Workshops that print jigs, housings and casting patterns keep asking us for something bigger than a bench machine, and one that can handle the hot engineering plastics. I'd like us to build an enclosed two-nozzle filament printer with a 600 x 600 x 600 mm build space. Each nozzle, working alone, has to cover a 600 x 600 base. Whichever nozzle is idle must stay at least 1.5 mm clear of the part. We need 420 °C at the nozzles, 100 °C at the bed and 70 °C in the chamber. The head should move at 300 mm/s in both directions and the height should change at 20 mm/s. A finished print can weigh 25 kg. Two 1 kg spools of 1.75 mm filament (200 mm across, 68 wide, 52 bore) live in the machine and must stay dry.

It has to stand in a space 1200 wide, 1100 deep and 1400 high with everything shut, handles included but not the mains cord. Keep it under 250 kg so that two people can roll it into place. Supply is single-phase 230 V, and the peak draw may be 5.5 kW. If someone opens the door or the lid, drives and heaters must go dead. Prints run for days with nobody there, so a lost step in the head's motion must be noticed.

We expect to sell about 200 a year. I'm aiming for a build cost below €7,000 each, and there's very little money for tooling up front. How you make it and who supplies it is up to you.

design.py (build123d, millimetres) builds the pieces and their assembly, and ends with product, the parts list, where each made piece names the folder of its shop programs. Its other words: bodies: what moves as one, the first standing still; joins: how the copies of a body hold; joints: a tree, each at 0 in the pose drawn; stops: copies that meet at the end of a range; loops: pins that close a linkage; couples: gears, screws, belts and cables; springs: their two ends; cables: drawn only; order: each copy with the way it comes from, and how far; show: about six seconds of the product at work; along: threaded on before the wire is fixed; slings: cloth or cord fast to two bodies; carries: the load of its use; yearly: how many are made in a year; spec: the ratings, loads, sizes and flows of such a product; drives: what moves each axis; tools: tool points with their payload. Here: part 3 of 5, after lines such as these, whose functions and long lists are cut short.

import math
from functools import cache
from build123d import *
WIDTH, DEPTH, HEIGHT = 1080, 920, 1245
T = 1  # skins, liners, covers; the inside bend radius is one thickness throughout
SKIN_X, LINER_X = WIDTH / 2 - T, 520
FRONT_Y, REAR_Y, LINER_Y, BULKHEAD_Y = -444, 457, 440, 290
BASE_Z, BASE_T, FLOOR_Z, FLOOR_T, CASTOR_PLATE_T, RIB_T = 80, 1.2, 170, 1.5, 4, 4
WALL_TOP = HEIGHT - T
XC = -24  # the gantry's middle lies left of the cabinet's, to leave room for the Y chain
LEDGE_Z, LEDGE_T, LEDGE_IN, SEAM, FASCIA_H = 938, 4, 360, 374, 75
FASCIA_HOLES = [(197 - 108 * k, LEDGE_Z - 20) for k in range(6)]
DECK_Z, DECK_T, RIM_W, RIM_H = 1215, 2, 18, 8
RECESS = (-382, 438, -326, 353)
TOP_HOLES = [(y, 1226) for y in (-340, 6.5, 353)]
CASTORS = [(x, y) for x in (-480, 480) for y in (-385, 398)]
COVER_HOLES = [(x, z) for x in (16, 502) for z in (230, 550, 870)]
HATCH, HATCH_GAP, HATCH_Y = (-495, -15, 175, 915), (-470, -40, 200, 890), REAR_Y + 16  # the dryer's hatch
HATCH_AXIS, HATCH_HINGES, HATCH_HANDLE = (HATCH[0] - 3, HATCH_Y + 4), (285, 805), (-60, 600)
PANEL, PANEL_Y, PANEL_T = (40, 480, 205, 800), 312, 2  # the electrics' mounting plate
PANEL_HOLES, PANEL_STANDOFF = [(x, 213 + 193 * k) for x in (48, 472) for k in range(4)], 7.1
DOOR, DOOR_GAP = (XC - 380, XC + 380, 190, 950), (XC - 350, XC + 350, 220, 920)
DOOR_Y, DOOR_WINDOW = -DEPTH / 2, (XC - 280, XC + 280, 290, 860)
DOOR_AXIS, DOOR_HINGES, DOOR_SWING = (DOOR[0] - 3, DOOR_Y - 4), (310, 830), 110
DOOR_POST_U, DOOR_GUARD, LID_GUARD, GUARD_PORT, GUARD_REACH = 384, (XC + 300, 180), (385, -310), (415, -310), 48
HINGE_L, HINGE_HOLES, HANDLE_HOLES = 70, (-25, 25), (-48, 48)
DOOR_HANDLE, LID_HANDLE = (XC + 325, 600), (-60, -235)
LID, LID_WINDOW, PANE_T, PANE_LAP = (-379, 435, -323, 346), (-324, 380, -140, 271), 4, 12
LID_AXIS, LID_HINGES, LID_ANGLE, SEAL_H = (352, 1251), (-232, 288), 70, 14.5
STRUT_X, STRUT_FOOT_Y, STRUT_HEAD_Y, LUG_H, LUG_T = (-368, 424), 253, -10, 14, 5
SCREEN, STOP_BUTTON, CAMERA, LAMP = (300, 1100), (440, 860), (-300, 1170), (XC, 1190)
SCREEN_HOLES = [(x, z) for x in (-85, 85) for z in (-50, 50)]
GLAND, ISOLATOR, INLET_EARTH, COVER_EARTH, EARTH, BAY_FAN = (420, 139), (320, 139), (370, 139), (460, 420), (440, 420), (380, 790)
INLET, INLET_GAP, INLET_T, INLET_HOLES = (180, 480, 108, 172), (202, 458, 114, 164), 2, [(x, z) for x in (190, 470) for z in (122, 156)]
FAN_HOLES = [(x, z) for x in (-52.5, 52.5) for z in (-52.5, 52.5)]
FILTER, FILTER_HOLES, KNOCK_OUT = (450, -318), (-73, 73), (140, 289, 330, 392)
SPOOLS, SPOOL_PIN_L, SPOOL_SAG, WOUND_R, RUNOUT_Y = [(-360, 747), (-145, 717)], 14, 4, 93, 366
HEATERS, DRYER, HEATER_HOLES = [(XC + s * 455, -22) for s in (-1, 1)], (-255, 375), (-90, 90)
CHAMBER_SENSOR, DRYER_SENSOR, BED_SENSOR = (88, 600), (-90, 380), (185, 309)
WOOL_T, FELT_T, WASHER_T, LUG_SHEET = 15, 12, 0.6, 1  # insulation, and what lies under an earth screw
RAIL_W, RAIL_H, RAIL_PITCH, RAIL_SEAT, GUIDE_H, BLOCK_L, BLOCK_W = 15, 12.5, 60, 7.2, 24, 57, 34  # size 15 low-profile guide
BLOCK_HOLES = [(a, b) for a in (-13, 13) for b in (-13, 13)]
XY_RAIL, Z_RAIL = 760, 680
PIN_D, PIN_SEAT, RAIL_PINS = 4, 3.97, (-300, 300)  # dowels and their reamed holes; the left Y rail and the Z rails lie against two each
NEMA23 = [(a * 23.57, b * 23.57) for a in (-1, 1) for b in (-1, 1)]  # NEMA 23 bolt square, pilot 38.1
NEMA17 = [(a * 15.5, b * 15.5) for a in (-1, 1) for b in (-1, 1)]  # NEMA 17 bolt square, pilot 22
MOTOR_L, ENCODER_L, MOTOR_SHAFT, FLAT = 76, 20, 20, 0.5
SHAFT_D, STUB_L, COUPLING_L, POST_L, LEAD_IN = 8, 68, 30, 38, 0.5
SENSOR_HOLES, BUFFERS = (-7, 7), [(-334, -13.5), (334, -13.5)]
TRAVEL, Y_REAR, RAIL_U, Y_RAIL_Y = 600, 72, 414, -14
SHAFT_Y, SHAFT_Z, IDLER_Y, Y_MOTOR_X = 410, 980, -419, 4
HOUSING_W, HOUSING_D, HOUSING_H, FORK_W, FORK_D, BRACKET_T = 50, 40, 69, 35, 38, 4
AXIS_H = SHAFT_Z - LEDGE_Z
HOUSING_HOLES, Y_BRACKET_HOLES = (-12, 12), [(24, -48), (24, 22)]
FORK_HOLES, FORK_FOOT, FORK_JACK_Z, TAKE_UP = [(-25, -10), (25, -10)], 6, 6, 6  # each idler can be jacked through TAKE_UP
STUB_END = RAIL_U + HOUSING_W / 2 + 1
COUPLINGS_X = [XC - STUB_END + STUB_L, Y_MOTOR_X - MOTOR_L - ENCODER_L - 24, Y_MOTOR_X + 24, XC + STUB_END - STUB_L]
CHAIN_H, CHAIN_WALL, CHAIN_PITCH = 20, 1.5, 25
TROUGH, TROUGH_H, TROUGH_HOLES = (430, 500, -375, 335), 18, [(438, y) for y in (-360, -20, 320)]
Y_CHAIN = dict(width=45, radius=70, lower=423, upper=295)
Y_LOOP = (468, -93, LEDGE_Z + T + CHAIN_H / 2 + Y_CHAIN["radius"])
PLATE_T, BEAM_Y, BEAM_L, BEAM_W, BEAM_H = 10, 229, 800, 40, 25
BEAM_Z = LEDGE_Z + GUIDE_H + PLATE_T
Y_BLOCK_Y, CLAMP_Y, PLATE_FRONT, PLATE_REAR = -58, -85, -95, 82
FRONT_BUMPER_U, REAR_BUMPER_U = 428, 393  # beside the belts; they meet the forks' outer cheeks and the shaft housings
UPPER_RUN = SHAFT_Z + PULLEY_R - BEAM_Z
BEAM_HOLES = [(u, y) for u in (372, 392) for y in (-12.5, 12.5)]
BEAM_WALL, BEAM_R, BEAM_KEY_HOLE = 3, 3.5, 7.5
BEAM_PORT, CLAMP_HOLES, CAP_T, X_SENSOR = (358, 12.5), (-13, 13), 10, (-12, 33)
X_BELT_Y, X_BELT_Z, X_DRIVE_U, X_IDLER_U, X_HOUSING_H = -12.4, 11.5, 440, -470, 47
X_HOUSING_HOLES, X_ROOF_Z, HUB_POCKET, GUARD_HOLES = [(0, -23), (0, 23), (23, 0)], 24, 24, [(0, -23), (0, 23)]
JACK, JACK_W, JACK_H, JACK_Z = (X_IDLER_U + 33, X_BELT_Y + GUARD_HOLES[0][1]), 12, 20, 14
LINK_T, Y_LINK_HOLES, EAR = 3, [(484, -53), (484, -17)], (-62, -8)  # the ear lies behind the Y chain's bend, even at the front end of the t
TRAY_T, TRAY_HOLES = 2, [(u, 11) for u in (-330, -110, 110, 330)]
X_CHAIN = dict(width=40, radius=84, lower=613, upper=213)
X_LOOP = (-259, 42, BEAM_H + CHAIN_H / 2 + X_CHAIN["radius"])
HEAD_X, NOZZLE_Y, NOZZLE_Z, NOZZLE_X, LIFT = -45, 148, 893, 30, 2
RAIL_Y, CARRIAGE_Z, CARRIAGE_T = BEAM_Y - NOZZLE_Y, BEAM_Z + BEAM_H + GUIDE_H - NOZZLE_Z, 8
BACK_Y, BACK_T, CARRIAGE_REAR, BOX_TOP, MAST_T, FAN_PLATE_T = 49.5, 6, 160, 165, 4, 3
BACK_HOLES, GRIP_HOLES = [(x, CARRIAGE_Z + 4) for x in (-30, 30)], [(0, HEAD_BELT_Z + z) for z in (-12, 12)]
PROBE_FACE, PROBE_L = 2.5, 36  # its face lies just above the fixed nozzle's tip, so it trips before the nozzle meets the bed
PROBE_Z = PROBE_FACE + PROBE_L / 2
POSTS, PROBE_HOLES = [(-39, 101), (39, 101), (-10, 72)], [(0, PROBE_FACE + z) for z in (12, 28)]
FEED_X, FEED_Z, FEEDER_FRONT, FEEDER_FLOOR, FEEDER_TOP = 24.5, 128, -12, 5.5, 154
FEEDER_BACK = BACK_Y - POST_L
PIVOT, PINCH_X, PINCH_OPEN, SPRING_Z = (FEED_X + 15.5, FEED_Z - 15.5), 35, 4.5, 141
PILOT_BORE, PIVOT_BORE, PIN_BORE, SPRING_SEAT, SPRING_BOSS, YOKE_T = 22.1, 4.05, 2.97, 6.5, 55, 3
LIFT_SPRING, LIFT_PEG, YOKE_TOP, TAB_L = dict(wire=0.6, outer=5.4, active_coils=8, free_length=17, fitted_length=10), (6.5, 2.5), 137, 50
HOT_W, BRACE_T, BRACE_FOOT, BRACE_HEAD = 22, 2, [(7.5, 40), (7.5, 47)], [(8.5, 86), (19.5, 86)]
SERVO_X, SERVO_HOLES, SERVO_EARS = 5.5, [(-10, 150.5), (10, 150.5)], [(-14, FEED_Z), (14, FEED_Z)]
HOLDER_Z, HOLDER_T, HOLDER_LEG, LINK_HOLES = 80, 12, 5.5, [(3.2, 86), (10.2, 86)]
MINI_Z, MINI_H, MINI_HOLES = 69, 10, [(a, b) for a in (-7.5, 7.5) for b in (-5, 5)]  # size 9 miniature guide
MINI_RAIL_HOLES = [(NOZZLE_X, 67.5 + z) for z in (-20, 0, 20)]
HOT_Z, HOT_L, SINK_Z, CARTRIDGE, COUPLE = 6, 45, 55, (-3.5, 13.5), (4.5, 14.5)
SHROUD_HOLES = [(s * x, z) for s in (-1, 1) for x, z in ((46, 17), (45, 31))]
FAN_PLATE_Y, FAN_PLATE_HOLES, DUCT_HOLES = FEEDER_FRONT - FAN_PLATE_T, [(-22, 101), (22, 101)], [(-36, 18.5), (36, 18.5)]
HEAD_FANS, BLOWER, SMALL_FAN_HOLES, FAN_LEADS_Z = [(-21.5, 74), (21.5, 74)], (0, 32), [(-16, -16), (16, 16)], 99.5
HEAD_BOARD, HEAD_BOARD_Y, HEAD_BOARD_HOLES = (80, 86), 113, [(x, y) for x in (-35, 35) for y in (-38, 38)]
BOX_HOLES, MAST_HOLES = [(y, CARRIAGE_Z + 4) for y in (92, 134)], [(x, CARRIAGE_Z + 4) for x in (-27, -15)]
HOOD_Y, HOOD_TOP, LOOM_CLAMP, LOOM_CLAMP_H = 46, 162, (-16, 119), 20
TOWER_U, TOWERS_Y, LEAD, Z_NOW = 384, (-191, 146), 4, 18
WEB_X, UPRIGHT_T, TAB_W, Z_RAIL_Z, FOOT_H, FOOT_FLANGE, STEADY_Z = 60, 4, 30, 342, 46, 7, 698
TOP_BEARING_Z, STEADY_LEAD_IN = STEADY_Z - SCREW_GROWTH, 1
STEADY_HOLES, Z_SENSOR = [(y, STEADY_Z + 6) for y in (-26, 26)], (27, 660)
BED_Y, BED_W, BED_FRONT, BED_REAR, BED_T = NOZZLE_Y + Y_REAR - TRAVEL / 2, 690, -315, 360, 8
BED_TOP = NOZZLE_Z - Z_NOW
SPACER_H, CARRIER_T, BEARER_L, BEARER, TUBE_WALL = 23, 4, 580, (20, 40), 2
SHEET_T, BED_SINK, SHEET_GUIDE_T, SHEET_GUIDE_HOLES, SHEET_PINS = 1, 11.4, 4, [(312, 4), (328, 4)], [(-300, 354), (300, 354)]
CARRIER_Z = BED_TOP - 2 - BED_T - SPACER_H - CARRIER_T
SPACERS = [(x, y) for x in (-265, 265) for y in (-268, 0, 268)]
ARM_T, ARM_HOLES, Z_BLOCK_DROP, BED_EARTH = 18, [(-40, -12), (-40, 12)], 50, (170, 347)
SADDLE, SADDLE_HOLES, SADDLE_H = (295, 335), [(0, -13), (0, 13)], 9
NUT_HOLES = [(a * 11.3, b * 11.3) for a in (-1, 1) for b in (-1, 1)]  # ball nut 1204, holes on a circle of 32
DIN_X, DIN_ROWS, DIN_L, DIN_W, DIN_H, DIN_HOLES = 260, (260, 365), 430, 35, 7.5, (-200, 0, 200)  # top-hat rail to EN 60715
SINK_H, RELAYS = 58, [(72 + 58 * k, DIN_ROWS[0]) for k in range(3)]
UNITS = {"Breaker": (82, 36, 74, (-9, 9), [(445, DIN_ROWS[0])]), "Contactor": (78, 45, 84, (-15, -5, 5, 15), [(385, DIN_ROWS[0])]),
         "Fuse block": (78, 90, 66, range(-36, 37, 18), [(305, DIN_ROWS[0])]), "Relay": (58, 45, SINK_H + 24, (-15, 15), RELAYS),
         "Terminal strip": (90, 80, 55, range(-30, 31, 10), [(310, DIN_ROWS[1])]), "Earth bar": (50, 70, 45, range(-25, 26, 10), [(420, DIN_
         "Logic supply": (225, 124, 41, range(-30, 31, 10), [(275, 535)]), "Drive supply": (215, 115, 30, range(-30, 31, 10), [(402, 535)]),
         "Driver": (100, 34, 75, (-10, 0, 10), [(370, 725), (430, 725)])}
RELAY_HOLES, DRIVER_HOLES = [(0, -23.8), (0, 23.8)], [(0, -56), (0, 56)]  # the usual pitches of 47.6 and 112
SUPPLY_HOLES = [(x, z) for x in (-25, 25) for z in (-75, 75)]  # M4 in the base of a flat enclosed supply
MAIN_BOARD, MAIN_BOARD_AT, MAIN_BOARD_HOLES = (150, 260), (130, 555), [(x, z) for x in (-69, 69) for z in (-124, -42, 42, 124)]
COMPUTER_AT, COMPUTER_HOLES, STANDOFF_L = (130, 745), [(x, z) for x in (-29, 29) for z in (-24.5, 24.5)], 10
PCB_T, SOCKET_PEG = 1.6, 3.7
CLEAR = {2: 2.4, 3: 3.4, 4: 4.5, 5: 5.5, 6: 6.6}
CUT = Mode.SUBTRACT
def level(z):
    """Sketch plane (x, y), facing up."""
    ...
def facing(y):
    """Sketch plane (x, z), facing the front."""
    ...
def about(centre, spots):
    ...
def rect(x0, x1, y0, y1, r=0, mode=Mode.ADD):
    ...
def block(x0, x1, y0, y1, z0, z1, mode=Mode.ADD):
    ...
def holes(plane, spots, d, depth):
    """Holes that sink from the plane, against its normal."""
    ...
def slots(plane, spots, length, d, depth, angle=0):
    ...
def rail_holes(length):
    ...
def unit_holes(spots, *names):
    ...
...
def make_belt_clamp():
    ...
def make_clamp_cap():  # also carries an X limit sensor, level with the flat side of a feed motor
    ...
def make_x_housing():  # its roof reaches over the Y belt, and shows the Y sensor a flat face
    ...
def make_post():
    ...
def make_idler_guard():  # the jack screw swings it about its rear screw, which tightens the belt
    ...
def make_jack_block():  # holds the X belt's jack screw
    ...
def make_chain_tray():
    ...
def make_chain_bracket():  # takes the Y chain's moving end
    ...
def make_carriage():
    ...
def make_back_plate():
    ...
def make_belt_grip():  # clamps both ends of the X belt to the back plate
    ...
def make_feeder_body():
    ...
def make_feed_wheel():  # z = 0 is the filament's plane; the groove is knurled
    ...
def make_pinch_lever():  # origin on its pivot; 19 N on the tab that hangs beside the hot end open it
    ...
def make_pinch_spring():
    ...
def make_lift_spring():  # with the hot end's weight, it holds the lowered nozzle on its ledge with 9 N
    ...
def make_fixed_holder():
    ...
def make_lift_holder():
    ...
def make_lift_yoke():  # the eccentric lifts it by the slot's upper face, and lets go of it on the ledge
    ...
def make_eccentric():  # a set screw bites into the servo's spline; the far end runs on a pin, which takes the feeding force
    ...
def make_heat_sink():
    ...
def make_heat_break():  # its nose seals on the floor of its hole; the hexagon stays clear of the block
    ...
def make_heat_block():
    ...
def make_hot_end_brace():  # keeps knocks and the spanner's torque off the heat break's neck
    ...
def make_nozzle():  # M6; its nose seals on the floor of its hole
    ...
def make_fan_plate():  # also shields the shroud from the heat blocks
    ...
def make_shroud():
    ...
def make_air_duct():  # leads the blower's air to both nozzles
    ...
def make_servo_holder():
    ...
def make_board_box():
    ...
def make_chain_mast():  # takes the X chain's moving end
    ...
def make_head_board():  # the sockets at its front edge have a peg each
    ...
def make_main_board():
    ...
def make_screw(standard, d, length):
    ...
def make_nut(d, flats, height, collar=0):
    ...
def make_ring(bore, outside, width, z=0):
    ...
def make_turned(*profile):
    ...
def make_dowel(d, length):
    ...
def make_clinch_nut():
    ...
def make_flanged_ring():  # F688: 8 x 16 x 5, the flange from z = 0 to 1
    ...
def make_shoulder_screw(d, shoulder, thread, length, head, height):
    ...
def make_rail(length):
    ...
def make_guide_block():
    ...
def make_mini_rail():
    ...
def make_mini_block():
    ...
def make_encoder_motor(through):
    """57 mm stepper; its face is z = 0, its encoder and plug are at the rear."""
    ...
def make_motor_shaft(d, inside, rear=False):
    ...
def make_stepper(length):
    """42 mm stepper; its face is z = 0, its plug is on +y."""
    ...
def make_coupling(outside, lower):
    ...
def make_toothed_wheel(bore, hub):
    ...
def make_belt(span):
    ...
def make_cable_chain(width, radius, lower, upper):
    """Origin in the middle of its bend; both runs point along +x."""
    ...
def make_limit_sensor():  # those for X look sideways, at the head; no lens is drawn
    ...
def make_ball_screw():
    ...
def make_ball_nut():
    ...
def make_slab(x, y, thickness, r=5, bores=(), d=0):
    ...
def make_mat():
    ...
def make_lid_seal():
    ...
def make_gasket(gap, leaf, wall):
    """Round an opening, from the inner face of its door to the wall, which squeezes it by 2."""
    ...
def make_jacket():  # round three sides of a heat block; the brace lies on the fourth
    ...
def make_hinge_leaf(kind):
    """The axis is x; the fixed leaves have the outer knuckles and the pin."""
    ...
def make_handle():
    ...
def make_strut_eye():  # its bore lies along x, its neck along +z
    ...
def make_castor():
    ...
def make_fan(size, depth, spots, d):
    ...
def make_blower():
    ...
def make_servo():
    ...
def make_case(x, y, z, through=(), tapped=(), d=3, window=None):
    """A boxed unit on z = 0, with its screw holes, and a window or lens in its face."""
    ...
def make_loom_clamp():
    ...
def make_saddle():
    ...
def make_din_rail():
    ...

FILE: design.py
def unit_case(name, base):
    """A case from this height up, with a row of terminals at each end of its face."""
    length, width, height, across, _ = UNITS[name]
    block(-width / 2, width / 2, -length / 2, length / 2, base, height)
    holes(level(height), [(x, s * (length / 2 - 6)) for x in across for s in (-1, 1)], 6, 2)


def rail_clip(width):
    """The groove whose lips hook behind the top-hat rail."""
    block(-width / 2, width / 2, 0.6 - DIN_W / 2, DIN_W / 2 - 0.6, 0, DIN_H, CUT)
    block(-width / 2, width / 2, -DIN_W / 2, DIN_W / 2, DIN_H - 1, DIN_H, CUT)


@cache
def make_rail_unit(name):
    with BuildPart() as p:
        unit_case(name, 3)
        rail_clip(UNITS[name][1])
    return p.part


@cache
def make_relay_sink():
    with BuildPart() as p:
        block(-25, 25, -40, 40, 3, SINK_H)
        rail_clip(50)
        for z in range(13, SINK_H - 10, 6):
            for s in (-1, 1):
                block(s * 5, s * 25, -40, 40, z, z + 4.5, CUT)
        holes(level(SINK_H), RELAY_HOLES, 4, 7)
    return p.part


@cache
def make_relay():
    height = UNITS["Relay"][2]
    with BuildPart() as p:
        unit_case("Relay", SINK_H)
        holes(level(height), RELAY_HOLES, CLEAR[4], height - SINK_H)
        holes(level(height), RELAY_HOLES, 9, height - SINK_H - 3)
    return p.part


@cache
def make_supply(name):
    with BuildPart() as p:
        unit_case(name, 0)
        holes(level(0), SUPPLY_HOLES, 4, -4)
    return p.part


@cache
def make_driver():
    with BuildPart() as p:
        block(-17, 17, -60, 60, 0, 2)
        unit_case("Driver", 2)
        holes(level(2), DRIVER_HOLES, CLEAR[4], 2)
    return p.part


@cache
def make_air_filter():  # stands in the chamber, and gives its air back to it
    with BuildPart() as p:
        block(-80, 80, -35, 35, 0, 2)
        block(-65, 65, -35, 35, 2, 200)
        holes(level(2), [(a, 0) for a in FILTER_HOLES], CLEAR[4], 2)
        slots(facing(-35), [(0, z) for z in range(20, 140, 10)], 100, 5, 6)  # intake; the cartridge pulls out with this grille
        slots(level(200), [(0, y) for y in range(-20, 21, 10)], 100, 5, 6)  # outlet
    return p.part


@cache
def make_fan_heater():
    with BuildPart() as p:
        block(-96, 96, -30, 30, 0, 2)
        block(-80, 80, -30, 30, 2, 150)
        holes(level(2), [(a, 0) for a in HEATER_HOLES], CLEAR[4], 2)
        slots(facing(-30), [(0, z) for z in range(20, 140, 10)], 125, 5, 6)  # finger guard
    return p.part


@cache
def make_computer():
    with BuildPart() as p:
        with BuildSketch():
            rect(-32.5, 52.5, -28, 28, 3)
        extrude(amount=PCB_T)
        block(-18, 12, -14, 14, PCB_T, 12)
        for y in (-18, 0, 18):
            block(35, 54, y - 7.5, y + 7.5, PCB_T, 16)
        holes(level(PCB_T), COMPUTER_HOLES, 3.2, PCB_T)
    return p.part


# ================================================================ places
UP, DOWN, RIGHT, LEFT, REAR, FRONT = (0, 0, 1), (0, 0, -1), (1, 0, 0), (-1, 0, 0), (0, 1, 0), (0, -1, 0)


def put(x, y, z, way=UP, x_way=None):
    """A place whose z points this way."""
    return Location(Plane((x, y, z), z_dir=way, x_dir=x_way or (RIGHT if way[0] == 0 else UP)))


def on_level(z, spots, way=UP, frame=Pos()):
    return [frame * put(x, y, z, way) for x, y in spots]


def on_face(y, spots, way=FRONT, frame=Pos()):
    return [frame * put(x, y, z, way) for x, z in spots]


def on_side(x, spots, way, frame=Pos()):
    return [frame * put(x, y, z, way) for y, z in spots]


def each(frames, places):
    return [frame * place for frame in frames for place in places]


HOME, SIDES = Pos(), (-1, 1)
BEAM, HEAD, BED = Pos(XC, BEAM_Y, BEAM_Z), Pos(HEAD_X, NOZZLE_Y, NOZZLE_Z), Pos(XC, BED_Y, 0)
OPEN = Pos(0, *LID_AXIS) * Rot(-LID_ANGLE, 0, 0) * Pos(0, -LID_AXIS[0], -LID_AXIS[1])
TOWER = [Pos(x, y, FLOOR_Z) * Rot(0, 0, 90 - 90 * s) for (s, _), (x, y) in zip(TOWERS, Z_AXES)]
ARM = [tower * Pos(0, 0, CARRIER_Z - FLOOR_Z) for tower in TOWER]
Z_SPIN = [tower * Rot(0, 0, 180) for tower in TOWER]
Y_RAIL = [put(XC + s * RAIL_U, Y_RAIL_Y, LEDGE_Z, UP, REAR) for s in SIDES]
Z_RAILS = each(TOWER, [put(WEB_X, 0, Z_RAIL_Z, LEFT)])
BLOCKS = [*(put(XC + s * RAIL_U, BEAM_Y + Y_BLOCK_Y, LEDGE_Z, UP, REAR) for s in SIDES), Pos(HEAD_X, BEAM_Y, BEAM_Z + BEAM_H), *each(ARM, [put(WEB_X, 0, -Z_BLOCK_DROP, LEFT)])]
HOUSINGS = [Pos(XC + s * RAIL_U, SHAFT_Y, LEDGE_Z) for s in SIDES]
FORKS = [Pos(XC + s * RAIL_U, IDLER_Y, LEDGE_Z) for s in SIDES]
X_DRIVE, X_IDLER = BEAM * Pos(X_DRIVE_U, X_BELT_Y, 0), BEAM * Pos(X_IDLER_U, X_BELT_Y, 0)
X_SPIN = X_DRIVE * Rot(0, 0, 180)
STUBS = [put(XC - STUB_END, SHAFT_Y, SHAFT_Z, RIGHT, FRONT), put(XC + STUB_END, SHAFT_Y, SHAFT_Z, LEFT, FRONT), X_SPIN * Pos(0, 0, -4)]
PULLEYS = [stub * Pos(0, 0, z) for stub, z in zip(STUBS, (26, 26, X_BELT_Z + 4))]
COUPLINGS = [*(put(x, SHAFT_Y, SHAFT_Z, RIGHT, FRONT) for x in COUPLINGS_X), X_SPIN * Pos(0, 0, STUB_L - 4)]
IDLERS = [*each(FORKS, [put(0, 0, AXIS_H, RIGHT)]), X_IDLER * Pos(0, 0, X_BELT_Z)]
SMALL_BEARINGS = [*each(HOUSINGS, [put(-HOUSING_W / 2, 0, AXIS_H, LEFT), put(HOUSING_W / 2, 0, AXIS_H, RIGHT)]), X_DRIVE, X_DRIVE * Pos(0, 0, X_HOUSING_H),
                  *each(TOWER, [put(0, 0, TOP_BEARING_Z, DOWN)])]
Y_MOTOR, X_MOTOR = put(Y_MOTOR_X, SHAFT_Y, SHAFT_Z, RIGHT), X_DRIVE * put(0, 0, X_HOUSING_H + POST_L, DOWN, REAR)
CAPS = [BEAM * Pos(s * RAIL_U, CLAMP_Y, UPPER_RUN) for s in SIDES]
SENSORS = [*each(CAPS, [Pos(*X_SENSOR, CAP_T)]), HOUSINGS[1] * put(0, -HOUSING_D / 2, HOUSING_H - 5, FRONT), TOWER[3] * put(WEB_X, *Z_SENSOR, LEFT)]
HOT = [HEAD * Pos(s * NOZZLE_X, 0, 0) for s in SIDES]
FEED = [HEAD * put(s * FEED_X, 0, FEED_Z, FRONT, (s, 0, 0)) for s in SIDES]
LEVERS = [HEAD * Pos(s * PIVOT[0], 0, PIVOT[1]) * Rot(0, 0, 90 - 90 * s) for s in SIDES]
PINCH = [HEAD * put(s * PINCH_X, 0, FEED_Z, FRONT) for s in SIDES]
MINI = HEAD * put(NOZZLE_X, BACK_Y, MINI_RAIL_HOLES[1][1], FRONT, UP)
LIFT_AXIS = HEAD * put(SERVO_X, 0, FEED_Z, REAR)
LID_HINGE = [Pos(x, *LID_AXIS) for x in LID_HINGES]
DOOR_HINGE = [put(*DOOR_AXIS, z, FRONT, DOWN) for z in DOOR_HINGES]
HATCH_HINGE = [put(*HATCH_AXIS, z, REAR, UP) for z in HATCH_HINGES]
STRUT_FOOT = [Vector(x, STRUT_FOOT_Y, DECK_Z + LUG_H) for x in STRUT_X]
STRUT_HEAD = [(OPEN * Pos(x, STRUT_HEAD_Y, WALL_TOP - LUG_H)).position for x in STRUT_X]
STRUT_WAY, STRUT_L = (STRUT_HEAD[0] - STRUT_FOOT[0]).normalized(), (STRUT_HEAD[0] - STRUT_FOOT[0]).length
STRUTS = [Location(Plane(foot, x_dir=RIGHT, z_dir=STRUT_WAY)) for foot in STRUT_FOOT]
MAIN = put(MAIN_BOARD_AT[0], PANEL_Y - PANEL_T + STANDOFF_L, MAIN_BOARD_AT[1], REAR, LEFT)
BOARD_SEAT = CARRIAGE_Z + CARRIAGE_T + 6
PLATE_Z = CARRIER_Z + CARRIER_T + SPACER_H
BAY_Y, SPOOL_Y, INLET_Y, POST_Z = BULKHEAD_Y + T, BULKHEAD_Y + T + BEARER[0], REAR_Y + INLET_T, (FLOOR_Z + LEDGE_Z - LEDGE_T) / 2
ROLLERS = on_face(SPOOL_Y + SPOOL_PIN_L, SPOOLS, REAR)
EARTHS = [Pos(*EARTH, FLOOR_Z), BED * put(*BED_EARTH, PLATE_Z, DOWN), *on_face(REAR_Y, [INLET_EARTH, COVER_EARTH])]  # each on a land that is left bare
LUG_TOP = WASHER_T + LUG_SHEET
CLINCH_NUTS = {  # by the sheet that they are pressed into
    "Deck-1": on_face(RECESS[3] + DECK_T, [(x, LID_AXIS[1] - 21) for x in LID_HINGE_HOLES], REAR), "Front-1": on_face(FRONT_Y + T, [(DOOR_AXIS[0] - 15, z) for z in DOOR_HINGE_HOLES], REAR),
    "Rear skin-1": on_face(REAR_Y - T, COVER_HOLES + INLET_HOLES + [(HATCH_AXIS[0] - 15, z) for z in HATCH_HINGE_HOLES]),
    "Floor-1": on_level(FLOOR_Z - FLOOR_T, HEATER_SPOTS + FILTER_SPOTS, DOWN), "Mounting plate-1": on_face(PANEL_Y - PANEL_T, DIN_SPOTS + DRIVER_SPOTS),
    **{f"Side skin-{k}": on_side(s * (SKIN_X - T), TOP_HOLES, (-s, 0, 0)) for k, s in enumerate(SIDES, 1)}}

# Each kind of screw: standard, diameter, length, places. Those of earth, towers, drives, beam and head, but for the hot ones, get thread-locking compound, which is not drawn
SCREWS = {
    "Top screw": ("ISO7380", 4, 6, [p for s in SIDES for p in on_side(s * WIDTH / 2, TOP_HOLES, (s, 0, 0))]),
    "Cover screw": ("ISO7380", 4, 6, on_face(REAR_Y + T, COVER_HOLES, REAR)),
    "Inlet screw": ("ISO7380", 4, 6, on_face(INLET_Y, INLET_HOLES, REAR)),
    "Bay fan screw": ("TAPPING", 4.2, 9.5, on_face(REAR_Y + T, about(BAY_FAN, FAN_HOLES), REAR)),

    "Switch screw": ("ISO7380", 3, 6, on_face(FRONT_Y, DOOR_GUARD_HOLES) + on_level(DECK_Z - DECK_T, LID_GUARD_HOLES, DOWN)),
    "Magnet screw": ("ISO7380", 3, 6, on_level(HEIGHT, LID_MAGNET_HOLES, UP, OPEN) + on_face(DOOR_Y, DOOR_MAGNET_HOLES)),
    "Fascia screw": ("ISO7380", 4, 6, [p for s in SIDES for p in on_side(XC + s * LEDGE_IN, FASCIA_HOLES, (-s, 0, 0))]),
    "Hinge screw": ("ISO7380", 4, 8, on_face(RECESS[3] - 3, [(x, LID_AXIS[1] - 21) for x in LID_HINGE_HOLES]) + on_face(FRONT_Y - 4, [(DOOR_AXIS[0] - 15, z) for z in DOOR_HINGE_HOLES])
                    + on_face(REAR_Y + 4, [(HATCH_AXIS[0] - 15, z) for z in HATCH_HINGE_HOLES], REAR)),
    "Lid screw": ("ISO7380", 4, 6, on_level(WALL_TOP, [(x, LID_AXIS[0] - 20) for x in LID_HINGE_HOLES] + [(LID_HANDLE[0] + a, LID_HANDLE[1]) for a in HANDLE_HOLES], DOWN, OPEN)),
    "Door screw": ("ISO7380", 4, 6, on_face(DOOR_Y + T, [(DOOR_AXIS[0] + 36, z) for z in DOOR_HINGE_HOLES] + [(DOOR_HANDLE[0], DOOR_HANDLE[1] + a) for a in HANDLE_HOLES], REAR)),
    "Hatch screw": ("ISO7380", 4, 6, on_face(HATCH_Y - T, [(HATCH_AXIS[0] + 36, z) for z in HATCH_HINGE_HOLES] + about(HATCH_HANDLE, [(0, a) for a in HANDLE_HOLES]))),
    "Screen screw": ("ISO7380", 3, 6, on_face(FRONT_Y + T, about(SCREEN, SCREEN_HOLES), REAR)),
    "Front screw": ("ISO7380", 3, 6, on_face(FRONT_Y, FRONT_HOLES)),
    "Heater screw": ("ISO7380", 4, 6, on_level(FLOOR_Z + 2, HEATER_SPOTS)),
    "Filter screw": ("ISO7380", 4, 6, on_level(FLOOR_Z + 2, FILTER_SPOTS)),
    "Earth screw": ("ISO7380", 5, 8, each(EARTHS[:2], [Pos(0, 0, LUG_TOP)])),
    "Panel screw": ("ISO7380", 5, 10, on_face(PANEL_Y, PANEL_HOLES, REAR)),
    "Unit screw": ("ISO7380", 4, 6, on_face(PANEL_Y + 1, DIN_SPOTS, REAR) + on_face(PANEL_Y + 2, DRIVER_SPOTS, REAR)),
    "Supply screw": ("ISO7380", 4, 5, on_face(PANEL_Y - PANEL_T, SUPPLY_SPOTS)),
    "Relay screw": ("ISO7380", 4, 8, on_face(PANEL_Y + SINK_H + 3, unit_holes(RELAY_HOLES, "Relay"), REAR)),
    "Board screw": ("ISO7380", 3, 6, on_face(MAIN.position.Y + PCB_T, STANDOFFS, REAR)),
    "Runout screw": ("ISO7380", 3, 6, on_side(T, RUNOUT_HOLES, RIGHT)),
    "Trough screw": ("ISO7380", 3, 5, on_level(LEDGE_Z + T, TROUGH_HOLES)),
    "Y rail screw": ("ISO4762", 4, 12, each(Y_RAIL, [Pos(a, 0, RAIL_SEAT) for a in rail_holes(XY_RAIL)])),
    "X rail screw": ("ISO4762", 4, 12, each([BEAM], [Pos(a, 0, BEAM_H + RAIL_SEAT) for a in rail_holes(XY_RAIL)])),
    "Z rail screw": ("ISO4762", 4, 12, each(Z_RAILS, [Pos(a, 0, RAIL_SEAT) for a in rail_holes(Z_RAIL)])),
    "Foot screw": ("ISO4762", 3, 12, each(TOWER, on_level(FOOT_FLANGE, NEMA17))),
    "Steady screw": ("ISO4762", 4, 12, each(TOWER, on_side(WEB_X - 8, STEADY_HOLES, LEFT))),
    "Arm screw": ("ISO4762", 4, 14, each(BLOCKS[3:], on_level(GUIDE_H + 10, BLOCK_HOLES))),
    "Nut screw": ("ISO4762", 4, 20, each(ARM, on_level(-ARM_T - 10, NUT_HOLES, DOWN))),
    "Carrier screw": ("ISO4762", 5, 16, on_level(CARRIER_Z + CARRIER_T, CARRIER_HOLES, UP, BED)),
    "Saddle screw": ("ISO4762", 4, 14, on_level(CARRIER_Z - SADDLE_H, about(SADDLE, SADDLE_HOLES), DOWN, BED)),
    "Sheet guide screw": ("ISO7380", 3, 8, [p for s in SIDES for p in on_side(s * (BED_W / 2 + SHEET_GUIDE_T), SHEET_GUIDE_HOLES, (s, 0, 0), BED * Pos(0, 0, PLATE_Z))]),
    "Bed screw": ("ISO10642", 5, 16, on_level(PLATE_Z + BED_T - 0.1, SPACERS, UP, BED)),
    "Z motor set screw": ("ISO4026", 4, 8, each(Z_SPIN, [put(10, 0, 12.5, RIGHT)])),
    "Z screw set screw": ("ISO4026", 4, 6, each(Z_SPIN, [put(9.5, 0, 27.5, RIGHT)])),
    "Coupling set screw": ("ISO4026", 4, 8, [place * put(12 if (k, z) == (3, -7.5) else 12 - FLAT, 0, z, RIGHT) for k, place in enumerate(COUPLINGS) for z in (-7.5, 7.5)]),
    "Pulley set screw": ("ISO4026", 4, 6, each(PULLEYS, [put(9.5, 0, 12.5, RIGHT)])),
    "Y motor screw": ("ISO4762", 4, 10, each([Y_MOTOR], on_level(-5, NEMA23, DOWN))),
    "Y bracket screw": ("ISO4762", 4, 8, on_level(LEDGE_Z + BRACKET_T, about((Y_MOTOR_X, SHAFT_Y), Y_BRACKET_HOLES))),
    "Housing screw": ("ISO4762", 5, 16, each(HOUSINGS, on_level(-LEDGE_T, [(0, a) for a in HOUSING_HOLES], DOWN))),
    "Fork screw": ("ISO4762", 5, 10, each(FORKS, on_level(FORK_FOOT, FORK_HOLES))),
    "Y jack screw": ("ISO4026", 5, 20, each(FORKS, [put(0, Y_RAIL_Y - XY_RAIL / 2 - IDLER_Y - 20, FORK_JACK_Z, FRONT)])),
    "Y idler axle": ("ISO4762", 5, 35, each(FORKS, [put(FORK_W / 2, 0, AXIS_H, RIGHT)])),
    "Y block screw": ("ISO4762", 4, 14, each(BLOCKS[:2], on_level(GUIDE_H + PLATE_T, BLOCK_HOLES))),
    "Beam screw": ("ISO4762", 4, 12, on_level(BEAM_WALL, [(s * u, y) for s in SIDES for u, y in BEAM_HOLES], UP, BEAM)),
    "Clamp screw": ("ISO4762", 4, 40, each(CAPS, on_level(CAP_T, [(a, 0) for a in CLAMP_HOLES]))),
    "Sensor screw": ("ISO4762", 3, 14, each(SENSORS, on_level(10, [(a, 0) for a in SENSOR_HOLES]))),
    "X housing screw": ("ISO4762", 4, 20, on_level(-PLATE_T, X_HOUSING_HOLES, DOWN, X_DRIVE)),
    "X motor screw": ("ISO4762", 4, 55, each([X_MOTOR], on_level(-5, NEMA23, DOWN))),
    "Guard screw": ("ISO4762", 4, 35, on_level(27, GUARD_HOLES, UP, X_IDLER)),
    "X idler axle": ("ISO4762", 5, 45, [X_IDLER * Pos(0, 0, 27)]),
    "Jack block screw": ("ISO4762", 5, 16, on_level(-PLATE_T, [JACK], DOWN, BEAM)),
    "X jack screw": ("ISO4026", 4, 20, [BEAM * put(X_IDLER_U + 40, JACK[1], JACK_Z, RIGHT)]),
    "Tray screw": ("ISO7380", 3, 5, on_face(BEAM_W / 2 + TRAY_T, TRAY_HOLES, REAR, BEAM)),
    "Link screw": ("ISO4762", 5, 12, on_level(LINK_T, Y_LINK_HOLES, UP, BEAM)),
    "Chain screw": ("ISO7380", 3, 6, on_level(LEDGE_Z + T + CHAIN_WALL, Y_CHAIN_HOLES) + on_level(Y_LINK_Z + CHAIN_WALL, Y_LINK_END, UP, BEAM)
                    + on_level(BEAM_H + CHAIN_WALL, X_CHAIN_HOLES, UP, BEAM) + on_level(MAST_Z + CHAIN_WALL, MAST_END, UP, HEAD)),
    "X block screw": ("ISO4762", 4, 12, each([BLOCKS[2]], on_level(GUIDE_H + CARRIAGE_T, BLOCK_HOLES))),
    "Back plate screw": ("ISO4762", 4, 16, on_face(BACK_Y, BACK_HOLES, FRONT, HEAD)),
    "Grip screw": ("ISO4762", 3, 10, on_face(BACK_Y, GRIP_HOLES, FRONT, HEAD)),
    "Mast screw": ("ISO7380", 4, 12, on_face(CARRIAGE_REAR + MAST_T, MAST_HOLES, REAR, HEAD)),
    "Loom screw": ("ISO4762", 4, 25, on_level(MAST_Z + LOOM_CLAMP_H, [LOOM_CLAMP], UP, HEAD)),
    "Head board screw": ("ISO7380", 3, 12, on_level(BOARD_SEAT + PCB_T, about((0, HEAD_BOARD_Y), HEAD_BOARD_HOLES), UP, HEAD)),
    "Box screw": ("ISO7380", 3, 8, [p for s in SIDES for p in on_side(s * 45.5, BOX_HOLES, (s, 0, 0), HEAD)]),
    "Probe screw": ("ISO4762", 3, 22, on_face(BACK_Y - 17, PROBE_HOLES, FRONT, HEAD)),
    "Lift rail screw": ("ISO4762", 3, 8, on_face(BACK_Y - 3, MINI_RAIL_HOLES, FRONT, HEAD)),
    "Holder screw": ("ISO4762", 3, 10, on_face(BACK_Y - HOLDER_LEG, about((0, MINI_Z), MINI_HOLES), FRONT, HOT[0])),
    "Lift block screw": ("ISO4762", 3, 8, on_face(BACK_Y - MINI_H - HOLDER_LEG, about((0, MINI_Z), MINI_HOLES), FRONT, HOT[1])),
    "Brace screw": ("ISO7380", 3, 6, [p for s, hot in zip(SIDES, HOT) for p in on_side(s * (HOT_W / 2 + BRACE_T), BRACE_FOOT + BRACE_HEAD, (s, 0, 0), hot)]),
    "Feeder screw": ("ISO4762", 4, 50, on_face(FEEDER_FLOOR, POSTS, FRONT, HEAD)),
    "Feed motor screw": ("ISO4762", 3, 6, on_face(FEEDER_FLOOR + 3, FEED_SCREWS, FRONT, HEAD)),
    "Wheel set screw": ("ISO4026", 3, 3, each(FEED, [put(5, 0, 5, RIGHT)])),
    "Spring screw": ("ISO4026", 8, 8, [HEAD * put(s * SPRING_BOSS, 0, SPRING_Z, (s, 0, 0)) for s in SIDES]),
    "Cam set screw": ("ISO4026", 3, 4, [LIFT_AXIS * put(5.99, 0, -1.5, RIGHT)]),
    "Yoke screw": ("ISO4762", 3, 10, on_face(1, LINK_HOLES, FRONT, HEAD)),
    "Spring peg": ("ISO4762", 3, 10, on_level(FEEDER_TOP, [LIFT_PEG], UP, HEAD)),
    "Servo screw": ("TAPPING", 2.2, 6.5, on_face(FEEDER_FRONT + 2, SERVO_EARS, REAR, HEAD)),
    "Servo holder screw": ("ISO4762", 3, 12, on_face(FEEDER_FRONT - 6, SERVO_HOLES, FRONT, HEAD)),
    "Neck set screw": ("ISO4026", 4, 4, each(HOT, [put(0, -9.98, HOLDER_Z + 6, FRONT)])),
    "Sink set screw": ("ISO4026", 3, 8, each(HOT, [put(0, -10.98, SINK_Z + 3, FRONT)])),
    "Block set screw": ("ISO4026", 3, 4, each(HOT, [put(CARTRIDGE[0] - 7, CARTRIDGE[1], 34, LEFT), put(COUPLE[0] + 5.5, COUPLE[1], 42, RIGHT)])),
    "Fan screw": ("ISO7380", 3, 14, on_face(FAN_PLATE_Y - 10, HEAD_FAN_HOLES, FRONT, HEAD)),
    "Duct screw": ("ISO7380", 3, 6, on_face(FAN_PLATE_Y - 3, DUCT_HOLES, FRONT, HEAD)),
    "Fan plate screw": ("ISO7380", 3, 8, on_face(FAN_PLATE_Y, FAN_PLATE_HOLES, FRONT, HEAD)),
    "Shroud screw": ("TAPPING", 2.9, 9.5, on_face(FEEDER_FRONT, SHROUD_HOLES, REAR, HEAD)),
}


def copies(piece, places):
    return [place * piece for place in places]


def mounted(name):
    return on_face(PANEL_Y, UNITS[name][-1], REAR)


def screws(name):
    return copies(make_screw(*SCREWS[name][:3]), SCREWS[name][3])


if __name__ == "__main__":
    assembly = Compound(children=[
        HOME * make_base(),  # Base-1
        *copies(make_side_skin(), [put(0, FRONT_Y + REAR_Y, 0, UP, LEFT), HOME]),  # Side skin
        HOME * make_floor(),  # Floor-1
        *copies(make_floor_rib(), each(TOWER, [Pos(0, 28 * s, -FLOOR_T) for s in SIDES])),  # Floor rib
        HOME * make_left_liner(),  # Left liner-1
        HOME * make_right_liner(),  # Right liner-1
        HOME * make_rear_liner(),  # Rear liner-1
        HOME * make_front(),  # Front-1
        *copies(make_wall_post(), [put(XC + s * DOOR_POST_U, FRONT_Y + T + BEARER[1] / 2, POST_Z, REAR, UP) for s in SIDES] + [put(x, BAY_Y + BEARER[0] / 2, POST_Z, RIGHT, UP) for x, _ in SPOOLS]),  # Wall post
        HOME * make_rear_skin(),  # Rear skin-1
        HOME * make_bulkhead(),  # Bulkhead-1
        HOME * make_partition(),  # Partition-1
        HOME * make_mounting_plate(),  # Mounting plate-1
        *copies(make_ring(5, PANEL_STANDOFF, PANEL_Y - PANEL_T - BULKHEAD_Y), on_face(BULKHEAD_Y, PANEL_HOLES, REAR)),  # Plate standoff
        *copies(make_spool_pin(), on_face(SPOOL_Y, SPOOLS, REAR)),  # Spool pin
        *copies(make_upright(), TOWER),  # Upright
        HOME * make_left_ledge(),  # Left ledge-1
        HOME * make_right_ledge(),  # Right ledge-1
        *copies(make_dowel(PIN_D, 8), on_level(LEDGE_Z - LEDGE_T, Y_RAIL_PINS) + each(TOWER, on_side(WEB_X + UPRIGHT_T, Z_RAIL_PINS, LEFT))),  # Rail pin
        HOME * make_chain_trough(),  # Chain trough-1
        HOME * make_left_fascia(),  # Left fascia-1
        HOME * make_right_fascia(),  # Right fascia-1
        HOME * make_shelf(),  # Shelf-1
        *copies(make_slab(1045, 890, WOOL_T), [put(s * (LINER_X + T), 6.5, FLOOR_Z + 522.5, (s, 0, 0)) for s in SIDES]),  # Side insulation
        put(XC, LINER_Y + 2 * T, 1088, REAR) * make_slab(770, 295, 12),  # Rear insulation-1
        put(0, BAY_Y + FELT_T, 0, FRONT) * make_bay_insulation(),  # Bay insulation-1
        put(T, 0, 0, RIGHT, REAR) * make_partition_insulation(),  # Partition insulation-1
        Pos(0, 0, LEDGE_Z - LEDGE_T - FELT_T) * make_shelf_insulation(),  # Shelf insulation-1
        put(0, FRONT_Y + T + FELT_T, 0, FRONT) * make_front_insulation(),  # Front insulation-1
        put(0, FRONT_Y + T + FELT_T, 0, FRONT) * make_button_insulation(),  # Button insulation-1
        Pos(0, 0, WALL_TOP - FELT_T) * make_top_insulation(),  # Top insulation-1
        *copies(make_castor(), [put(x, y, 0, UP, RIGHT if x > 0 else LEFT) for x, y in CASTORS]),  # Castor
        *copies(make_castor_plate(), on_level(BASE_Z + BASE_T, CASTORS)),  # Castor plate
        *copies(make_nut(12, 18, 10.8), on_level(BASE_Z + BASE_T + CASTOR_PLATE_T, CASTORS)),  # Castor nut
        HOME * make_top(),  # Top-1
        HOME * make_deck(),  # Deck-1
        *copies(make_rim(), [Pos(0, 0, DECK_Z), OPEN * Pos(0, 0, WALL_TOP - RIM_H)]),  # Rim
        *copies(make_strut_lug(), [Pos(x + (3 + LUG_T / 2) * s, STRUT_FOOT_Y, DECK_Z) for s, x in zip(SIDES, STRUT_X)]),  # Strut lug
        *copies(make_lid_lug(), [OPEN * put(x + (3 + LUG_T / 2) * s, STRUT_HEAD_Y, WALL_TOP, DOWN) for s, x in zip(SIDES, STRUT_X)]),  # Lid lug
        OPEN * make_lid(),  # Lid-1
        OPEN * Pos(sum(LID_WINDOW[:2]) / 2, sum(LID_WINDOW[2:]) / 2, HEIGHT) * make_lid_pane(),  # Lid pane-1
        OPEN * Pos(0, 0, WALL_TOP - RIM_H) * make_lid_seal(),  # Lid seal-1
        *copies(make_hinge_leaf("lid fixed"), LID_HINGE),  # Lid hinge base
        *copies(make_hinge_leaf("lid moving"), each([OPEN], LID_HINGE)),  # Lid hinge leaf
        *copies(make_turned((0, 28), (6, 28), (7.5, 30), (7.5, 222), (6, 224), (3.05, 224), (3.05, 60), (0, 60)), STRUTS),  # Gas spring
        *copies(make_turned((0, 170), (3, 170), (3, STRUT_L - 28), (0, STRUT_L - 28)), STRUTS),  # Gas spring rod
        *copies(make_strut_eye(), STRUTS + each(STRUTS, [put(0, 0, STRUT_L, DOWN)])),  # Gas spring eye
        *copies(make_shoulder_screw(6, 6, 5, LUG_T, 10, 4), [put(p.X + 3 * s, p.Y, p.Z, (-s, 0, 0)) for ends in (STRUT_FOOT, STRUT_HEAD) for s, p in zip(SIDES, ends)]),  # Strut pin
        *copies(make_handle(), [OPEN * Pos(*LID_HANDLE, HEIGHT), put(DOOR_HANDLE[0], DOOR_Y, DOOR_HANDLE[1], FRONT, UP), put(HATCH_HANDLE[0], HATCH_Y, HATCH_HANDLE[1], REAR, UP)]),  # Handle
        HOME * make_door(),  # Door-1
        put(sum(DOOR_WINDOW[:2]) / 2, DOOR_Y + T, sum(DOOR_WINDOW[2:]) / 2, REAR) * make_door_pane(),  # Door pane-1
        HOME * make_gasket(DOOR_GAP, DOOR_Y + T, FRONT_Y),  # Door seal-1
        *copies(make_hinge_leaf("door fixed"), DOOR_HINGE + HATCH_HINGE),  # Door hinge base
        *copies(make_hinge_leaf("door moving"), DOOR_HINGE + HATCH_HINGE),  # Door hinge leaf
        *copies(make_clinch_nut(), [place for places in CLINCH_NUTS.values() for place in places]),  # Clinch nut
        HOME * make_inlet_plate(),  # Inlet plate-1
        HOME * make_rear_cover(),  # Rear cover-1
        HOME * make_dryer_hatch(),  # Dryer hatch-1
        HOME * make_gasket(HATCH_GAP, HATCH_Y - T, REAR_Y),  # Hatch seal-1
        *copies(make_rail(XY_RAIL), Y_RAIL + [BEAM * Pos(0, 0, BEAM_H)]),  # Rail
        *copies(make_rail(Z_RAIL), Z_RAILS),  # Z rail
        *copies(make_guide_block(), BLOCKS),  # Guide block
        *copies(make_screw_foot(), TOWER),  # Screw foot
        *copies(make_screw_steady(), each(TOWER, [Pos(0, 0, STEADY_Z)])),  # Screw steady
        *copies(make_ring(12.5, 22, 7), each(TOWER, [Pos(0, 0, FOOT_H - 7)])),  # Thrust bearing
        *copies(make_ring(8, 12.5, 7), each(TOWER, [Pos(0, 0, FOOT_H - 7)])),  # Thrust bearing inner
        *copies(make_flanged_ring(), SMALL_BEARINGS),  # Flanged bearing
        *copies(make_ring(8, 10.6, 5, -4), SMALL_BEARINGS),  # Flanged bearing inner
        *copies(make_stepper(80), each(TOWER, [put(0, 0, -FLOOR_T, UP, REAR)])),  # Z motor
        *copies(make_motor_shaft(5, 28), each(Z_SPIN, [Pos(0, 0, -FLOOR_T)])),  # Z motor shaft
        *copies(make_coupling(20, 5), each(Z_SPIN, [Pos(0, 0, 20)])),  # Z coupling
        *copies(make_ball_screw(), Z_SPIN),  # Ball screw
        *copies(make_ball_nut(), each(ARM, [Pos(0, 0, -ARM_T)])),  # Ball nut
        *copies(make_bed_arm(), ARM),  # Bed arm
        BED * Pos(0, 0, CARRIER_Z) * make_carrier(),  # Carrier-1
        *copies(make_bearer(), [BED * Pos(0, y - BED_Y, CARRIER_Z - 20) for y in TOWERS_Y] + [BED * put(s * (BEARER_L / 2 + 10), 0, CARRIER_Z - 20, UP, REAR) for s in SIDES]),  # Bearer
        *copies(make_bed_spacer(), on_level(CARRIER_Z + CARRIER_T, SPACERS, UP, BED)),  # Bed spacer
        *copies(make_shoulder_screw(6, 10, 5, 9.5, 10, 4.5), on_level(CARRIER_Z + CARRIER_T, SPACERS, DOWN, BED)),  # Spacer screw
        *copies(make_ring(6.6, 9.5, 10 - CARRIER_T), on_level(CARRIER_Z, SPACERS, DOWN, BED)),  # Wave washer
        BED * put(*SADDLE, CARRIER_Z, DOWN) * make_saddle(),  # Cable saddle-1
        BED * Pos(0, 0, PLATE_Z) * make_bed_plate(),  # Bed plate-1
        *copies(make_dowel(PIN_D, 12), on_level(PLATE_Z, SHEET_PINS, UP, BED)),  # Sheet pin
        *copies(make_sheet_guide(), [BED * Pos(s * (BED_W + SHEET_GUIDE_T) / 2, 0, PLATE_Z) for s in SIDES]),  # Sheet guide
        BED * Pos(0, 0, PLATE_Z - 1.5) * make_slab(660, 600, 1.5, 5, tuple(SPACERS), 24),  # Bed heater-1
        BED * Pos(0, 0, PLATE_Z - 11.5) * make_slab(660, 600, 10, 5, tuple(SPACERS), 20),  # Bed insulation-1
        BED * Pos(0, 0, PLATE_Z + BED_T) * make_mat(),  # Magnetic mat-1
        BED * Pos(0, 0, BED_TOP - SHEET_T) * make_build_sheet(),  # Build sheet-1
        Pos(Y_MOTOR_X, SHAFT_Y, LEDGE_Z) * make_y_motor_bracket(),  # Y motor bracket-1
        Y_MOTOR * make_encoder_motor(True),  # Y motor-1
        put(Y_MOTOR_X, SHAFT_Y, SHAFT_Z, RIGHT, FRONT) * make_motor_shaft(8, MOTOR_L + ENCODER_L + MOTOR_SHAFT, True),  # Y motor shaft-1

        put(COUPLINGS_X[0] + 1, SHAFT_Y, SHAFT_Z, RIGHT, FRONT) * make_left_cross_shaft(),  # Left cross shaft-1
        put(COUPLINGS_X[2] + 1, SHAFT_Y, SHAFT_Z, RIGHT, FRONT) * make_right_cross_shaft(),  # Right cross shaft-1
        *copies(make_coupling(25, 8), COUPLINGS),  # Coupling
        *copies(make_stub_shaft(), STUBS),  # Stub shaft
        *copies(make_toothed_wheel(8, True), PULLEYS),  # Pulley
        *copies(make_shaft_housing(), HOUSINGS),  # Shaft housing
        *copies(make_idler_fork(), FORKS),  # Idler fork
        *copies(make_toothed_wheel(12.05, False), IDLERS),  # Idler
        *copies(make_ring(5.1, 12, 20, -10), IDLERS),  # Idler core
        *copies(make_belt(SHAFT_Y - IDLER_Y), [put(XC + s * RAIL_U, (SHAFT_Y + IDLER_Y) / 2, SHAFT_Z, RIGHT, REAR) for s in SIDES]),  # Y belt
        Pos(*Y_LOOP) * Rot(0, 0, 90) * make_cable_chain(**Y_CHAIN),  # Y chain-1
        BEAM * make_beam(),  # Beam-1
        BEAM * make_left_end_plate(),  # Left end plate-1
        BEAM * make_right_end_plate(),  # Right end plate-1
        *copies(make_turned((0, -3), (4.2, -3), (5, 0), (0, 0)), [BEAM * put(s * u, y, -PLATE_T / 2, way) for s in SIDES for u, y, way in ((FRONT_BUMPER_U, PLATE_FRONT, REAR), (REAR_BUMPER_U, PLATE_REAR, FRONT))]),  # Bumper
        *copies(make_turned((0, -5), (2, -5), (2, 0), (5, 0), (5, 9), (4, 10), (0, 10)), on_level(BEAM_H, BUFFERS, UP, BEAM)),  # Buffer
        *copies(make_belt_clamp(), each(CAPS, [Pos(0, 0, -UPPER_RUN)])),  # Belt clamp
        *copies(make_clamp_cap(), CAPS),  # Clamp cap
        *copies(make_limit_sensor(), SENSORS),  # Limit sensor
        X_DRIVE * make_x_housing(),  # X housing-1
        *copies(make_post(), on_level(X_HOUSING_H, NEMA23, UP, X_DRIVE) + on_face(FEEDER_BACK, POSTS, REAR, HEAD)),  # Post
        X_MOTOR * make_encoder_motor(False),  # X motor-1
        X_MOTOR * Rot(0, 0, -90) * make_motor_shaft(8, MOTOR_L - 3),  # X motor shaft-1
        X_IDLER * make_idler_guard(),  # Idler guard-1
        BEAM * Pos(*JACK, 0) * make_jack_block(),  # Jack block-1
        X_IDLER * make_ring(5.3, 10, X_BELT_Z - 10),  # Idler washer-1
        X_IDLER * put(0, 0, -PLATE_T, DOWN) * make_nut(5, 8, 4.7, 1.5),  # Idler nut-1
        BEAM * Pos((X_DRIVE_U + X_IDLER_U) / 2, X_BELT_Y, X_BELT_Z) * make_belt(X_DRIVE_U - X_IDLER_U),  # X belt-1
        BEAM * make_chain_tray(),  # Chain tray-1
        BEAM * make_chain_bracket(),  # Chain bracket-1
        BEAM * Pos(*X_LOOP) * make_cable_chain(**X_CHAIN),  # X chain-1
        *copies(make_nut(3, 5.5, 2.4), on_level(BEAM_H - TRAY_T, X_CHAIN_HOLES, DOWN, BEAM)),  # Chain nut
        HEAD * make_carriage(),  # Carriage-1
        HEAD * make_back_plate(),  # Back plate-1
        HEAD * make_belt_grip(),  # Belt grip-1
        HEAD * make_chain_mast(),  # Chain mast-1
        HEAD * make_loom_clamp(),  # Loom clamp-1
        HEAD * make_board_box(),  # Board box-1
        HEAD * Pos(0, HEAD_BOARD_Y, BOARD_SEAT) * make_head_board(),  # Head board-1
        *copies(make_ring(3.2, 6, 6), on_level(BOARD_SEAT - 6, about((0, HEAD_BOARD_Y), HEAD_BOARD_HOLES), UP, HEAD)),  # Board spacer
        HEAD * make_feeder_body(),  # Feeder body-1
        *copies(make_stepper(33), [HEAD * put(s * FEED_X, FEEDER_BACK, FEED_Z, FRONT) for s in SIDES]),  # Feed motor
        *copies(make_motor_shaft(5, 28), each(FEED, [Pos(0, 0, -FEEDER_BACK)])),  # Feed motor shaft
        *copies(make_feed_wheel(), FEED),  # Feed wheel
        *copies(make_pinch_lever(), LEVERS),  # Pinch lever
        *copies(make_shoulder_screw(4, 11, 3, 10, 7, 3), on_face(FEEDER_FLOOR, [(s * PIVOT[0], PIVOT[1]) for s in SIDES], FRONT, HEAD)),  # Lever pivot
        *copies(make_dowel(3, 10), each(PINCH, [Pos(0, 0, -5)])),  # Pinch pin
        *copies(make_ring(5.2, 10, 4), each(PINCH, [Pos(0, 0, -2)])),  # Pinch bearing
        *copies(make_ring(3, 5.2, 4), each(PINCH, [Pos(0, 0, -2)])),  # Pinch bearing inner
        *copies(make_pinch_spring(), [HEAD * put(s * (PIVOT[0] - 1.5), 0, SPRING_Z, (s, 0, 0)) for s in SIDES]),  # Pinch spring
        *copies(make_turned((1.1, -4), (3, -4), (3, 0), (6, 0), (6, 12), (4.5, 13), (4.5, 15), (6, 15), (6, 16), (3, 16), (3, 2), (1.1, 2)), each(HOT, [Pos(0, 0, FEEDER_TOP)])),  # Tube fitting
        HOT[0] * make_fixed_holder(),  # Fixed holder-1
        HOT[1] * make_lift_holder(),  # Lift holder-1
        MINI * make_mini_rail(),  # Lift rail-1
        HEAD * put(NOZZLE_X, BACK_Y, MINI_Z, FRONT, UP) * make_mini_block(),  # Lift block-1
        HEAD * make_lift_yoke(),  # Lift yoke-1
        HEAD * Pos(*LIFT_PEG, YOKE_TOP) * make_lift_spring(),  # Lift spring-1
        LIFT_AXIS * Pos(0, 0, -4) * make_eccentric(),  # Eccentric-1
        HEAD * put(SERVO_X, FEEDER_BACK, FEED_Z, FRONT) * make_dowel(PIN_D, 10),  # Cam pin-1
        HEAD * make_servo(),  # Servo-1
        LIFT_AXIS * make_turned((0, -10), (1.99, -10), (1.99, 0.5), (0, 0.5)),  # Servo spline-1
        HEAD * make_servo_holder(),  # Servo holder-1
        *copies(make_heat_sink(), HOT),  # Heat sink
        *copies(make_heat_break(), HOT),  # Heat break
        *copies(make_heat_block(), HOT),  # Heat block
        *copies(make_jacket(), [hot * Pos(0, 0, HOT_Z + HOT_L / 2 + 1) * Rot(0, 90 - 90 * s, 0) for s, hot in zip(SIDES, HOT)]),  # Block jacket
        *copies(make_hot_end_brace(), [hot * Pos(s * (HOT_W + BRACE_T) / 2, 0, 0) for s, hot in zip(SIDES, HOT)]),  # Hot end brace
        *copies(make_nozzle(), HOT),  # Nozzle
        *copies(make_turned((0, -40), (3, -40), (3, 0), (0, 0)), each(HOT, [Pos(*CARTRIDGE, HOT_Z + HOT_L)])),  # Cartridge heater
        *copies(make_turned((0, -15), (1.5, -15), (1.5, 0), (0, 0)), each(HOT, [Pos(*COUPLE, HOT_Z + HOT_L)])),  # Thermocouple
        HEAD * put(0, BACK_Y, PROBE_Z, FRONT) * make_case(17, PROBE_L, 17, tuple((x, z - PROBE_Z) for x, z in PROBE_HOLES)),  # Probe-1
        HEAD * make_fan_plate(),  # Fan plate-1
        *copies(make_fan(40, 10, tuple(SMALL_FAN_HOLES), CLEAR[3]), on_face(FAN_PLATE_Y, HEAD_FANS, FRONT, HEAD)),  # Sink fan
        HEAD * put(BLOWER[0], FAN_PLATE_Y, BLOWER[1], FRONT) * make_blower(),  # Blower-1
        HEAD * make_air_duct(),  # Air duct-1
        HEAD * make_shroud(),  # Shroud-1
        *copies(make_din_rail(), on_face(PANEL_Y, [(DIN_X, z) for z in DIN_ROWS], REAR)),  # Top-hat rail
        *copies(make_rail_unit("Breaker"), mounted("Breaker")),  # Breaker
        *copies(make_rail_unit("Contactor"), mounted("Contactor")),  # Contactor
        *copies(make_rail_unit("Fuse block"), mounted("Fuse block")),  # Fuse block
        *copies(make_rail_unit("Terminal strip"), mounted("Terminal strip")),  # Terminal strip
        *copies(make_rail_unit("Earth bar"), mounted("Earth bar")),  # Earth bar
        *copies(make_relay_sink(), mounted("Relay")),  # Relay sink
        *copies(make_relay(), mounted("Relay")),  # Relay
        *copies(make_supply("Logic supply"), mounted("Logic supply")),  # Logic supply
        *copies(make_supply("Drive supply"), mounted("Drive supply")),  # Drive supply
        *copies(make_driver(), mounted("Driver")),  # Driver
        MAIN * make_main_board(),  # Main board-1
        put(COMPUTER_AT[0], MAIN.position.Y, COMPUTER_AT[1], REAR, LEFT) * make_computer(),  # Computer-1
        *copies(make_ring(3, 4.2, STANDOFF_L), on_face(PANEL_Y - PANEL_T, STANDOFFS, REAR)),  # Standoff
        put(BAY_FAN[0], REAR_Y, BAY_FAN[1], FRONT) * make_fan(120, 25, tuple(FAN_HOLES), 3.3),  # Bay fan-1
        put(*FILTER, FLOOR_Z, UP, FRONT) * make_air_filter(),  # Air filter-1
        *copies(make_fan_heater(), [put(x, y, FLOOR_Z, UP, (0, -s, 0)) for s, (x, y) in zip(SIDES, HEATERS)]),  # Chamber heater
        put(*DRYER, FLOOR_Z, UP, LEFT) * make_fan_heater(),  # Dryer heater-1
        BED * put(*BED_SENSOR, PLATE_Z, DOWN) * make_case(6, 10, 4),  # Thermistor-1
        *copies(make_case(25, 40, 6, window=(15, 20)), [put(-LINER_X, *CHAMBER_SENSOR, RIGHT, REAR), put(DRYER_SENSOR[0], BAY_Y, DRYER_SENSOR[1], REAR)]),  # Air sensor
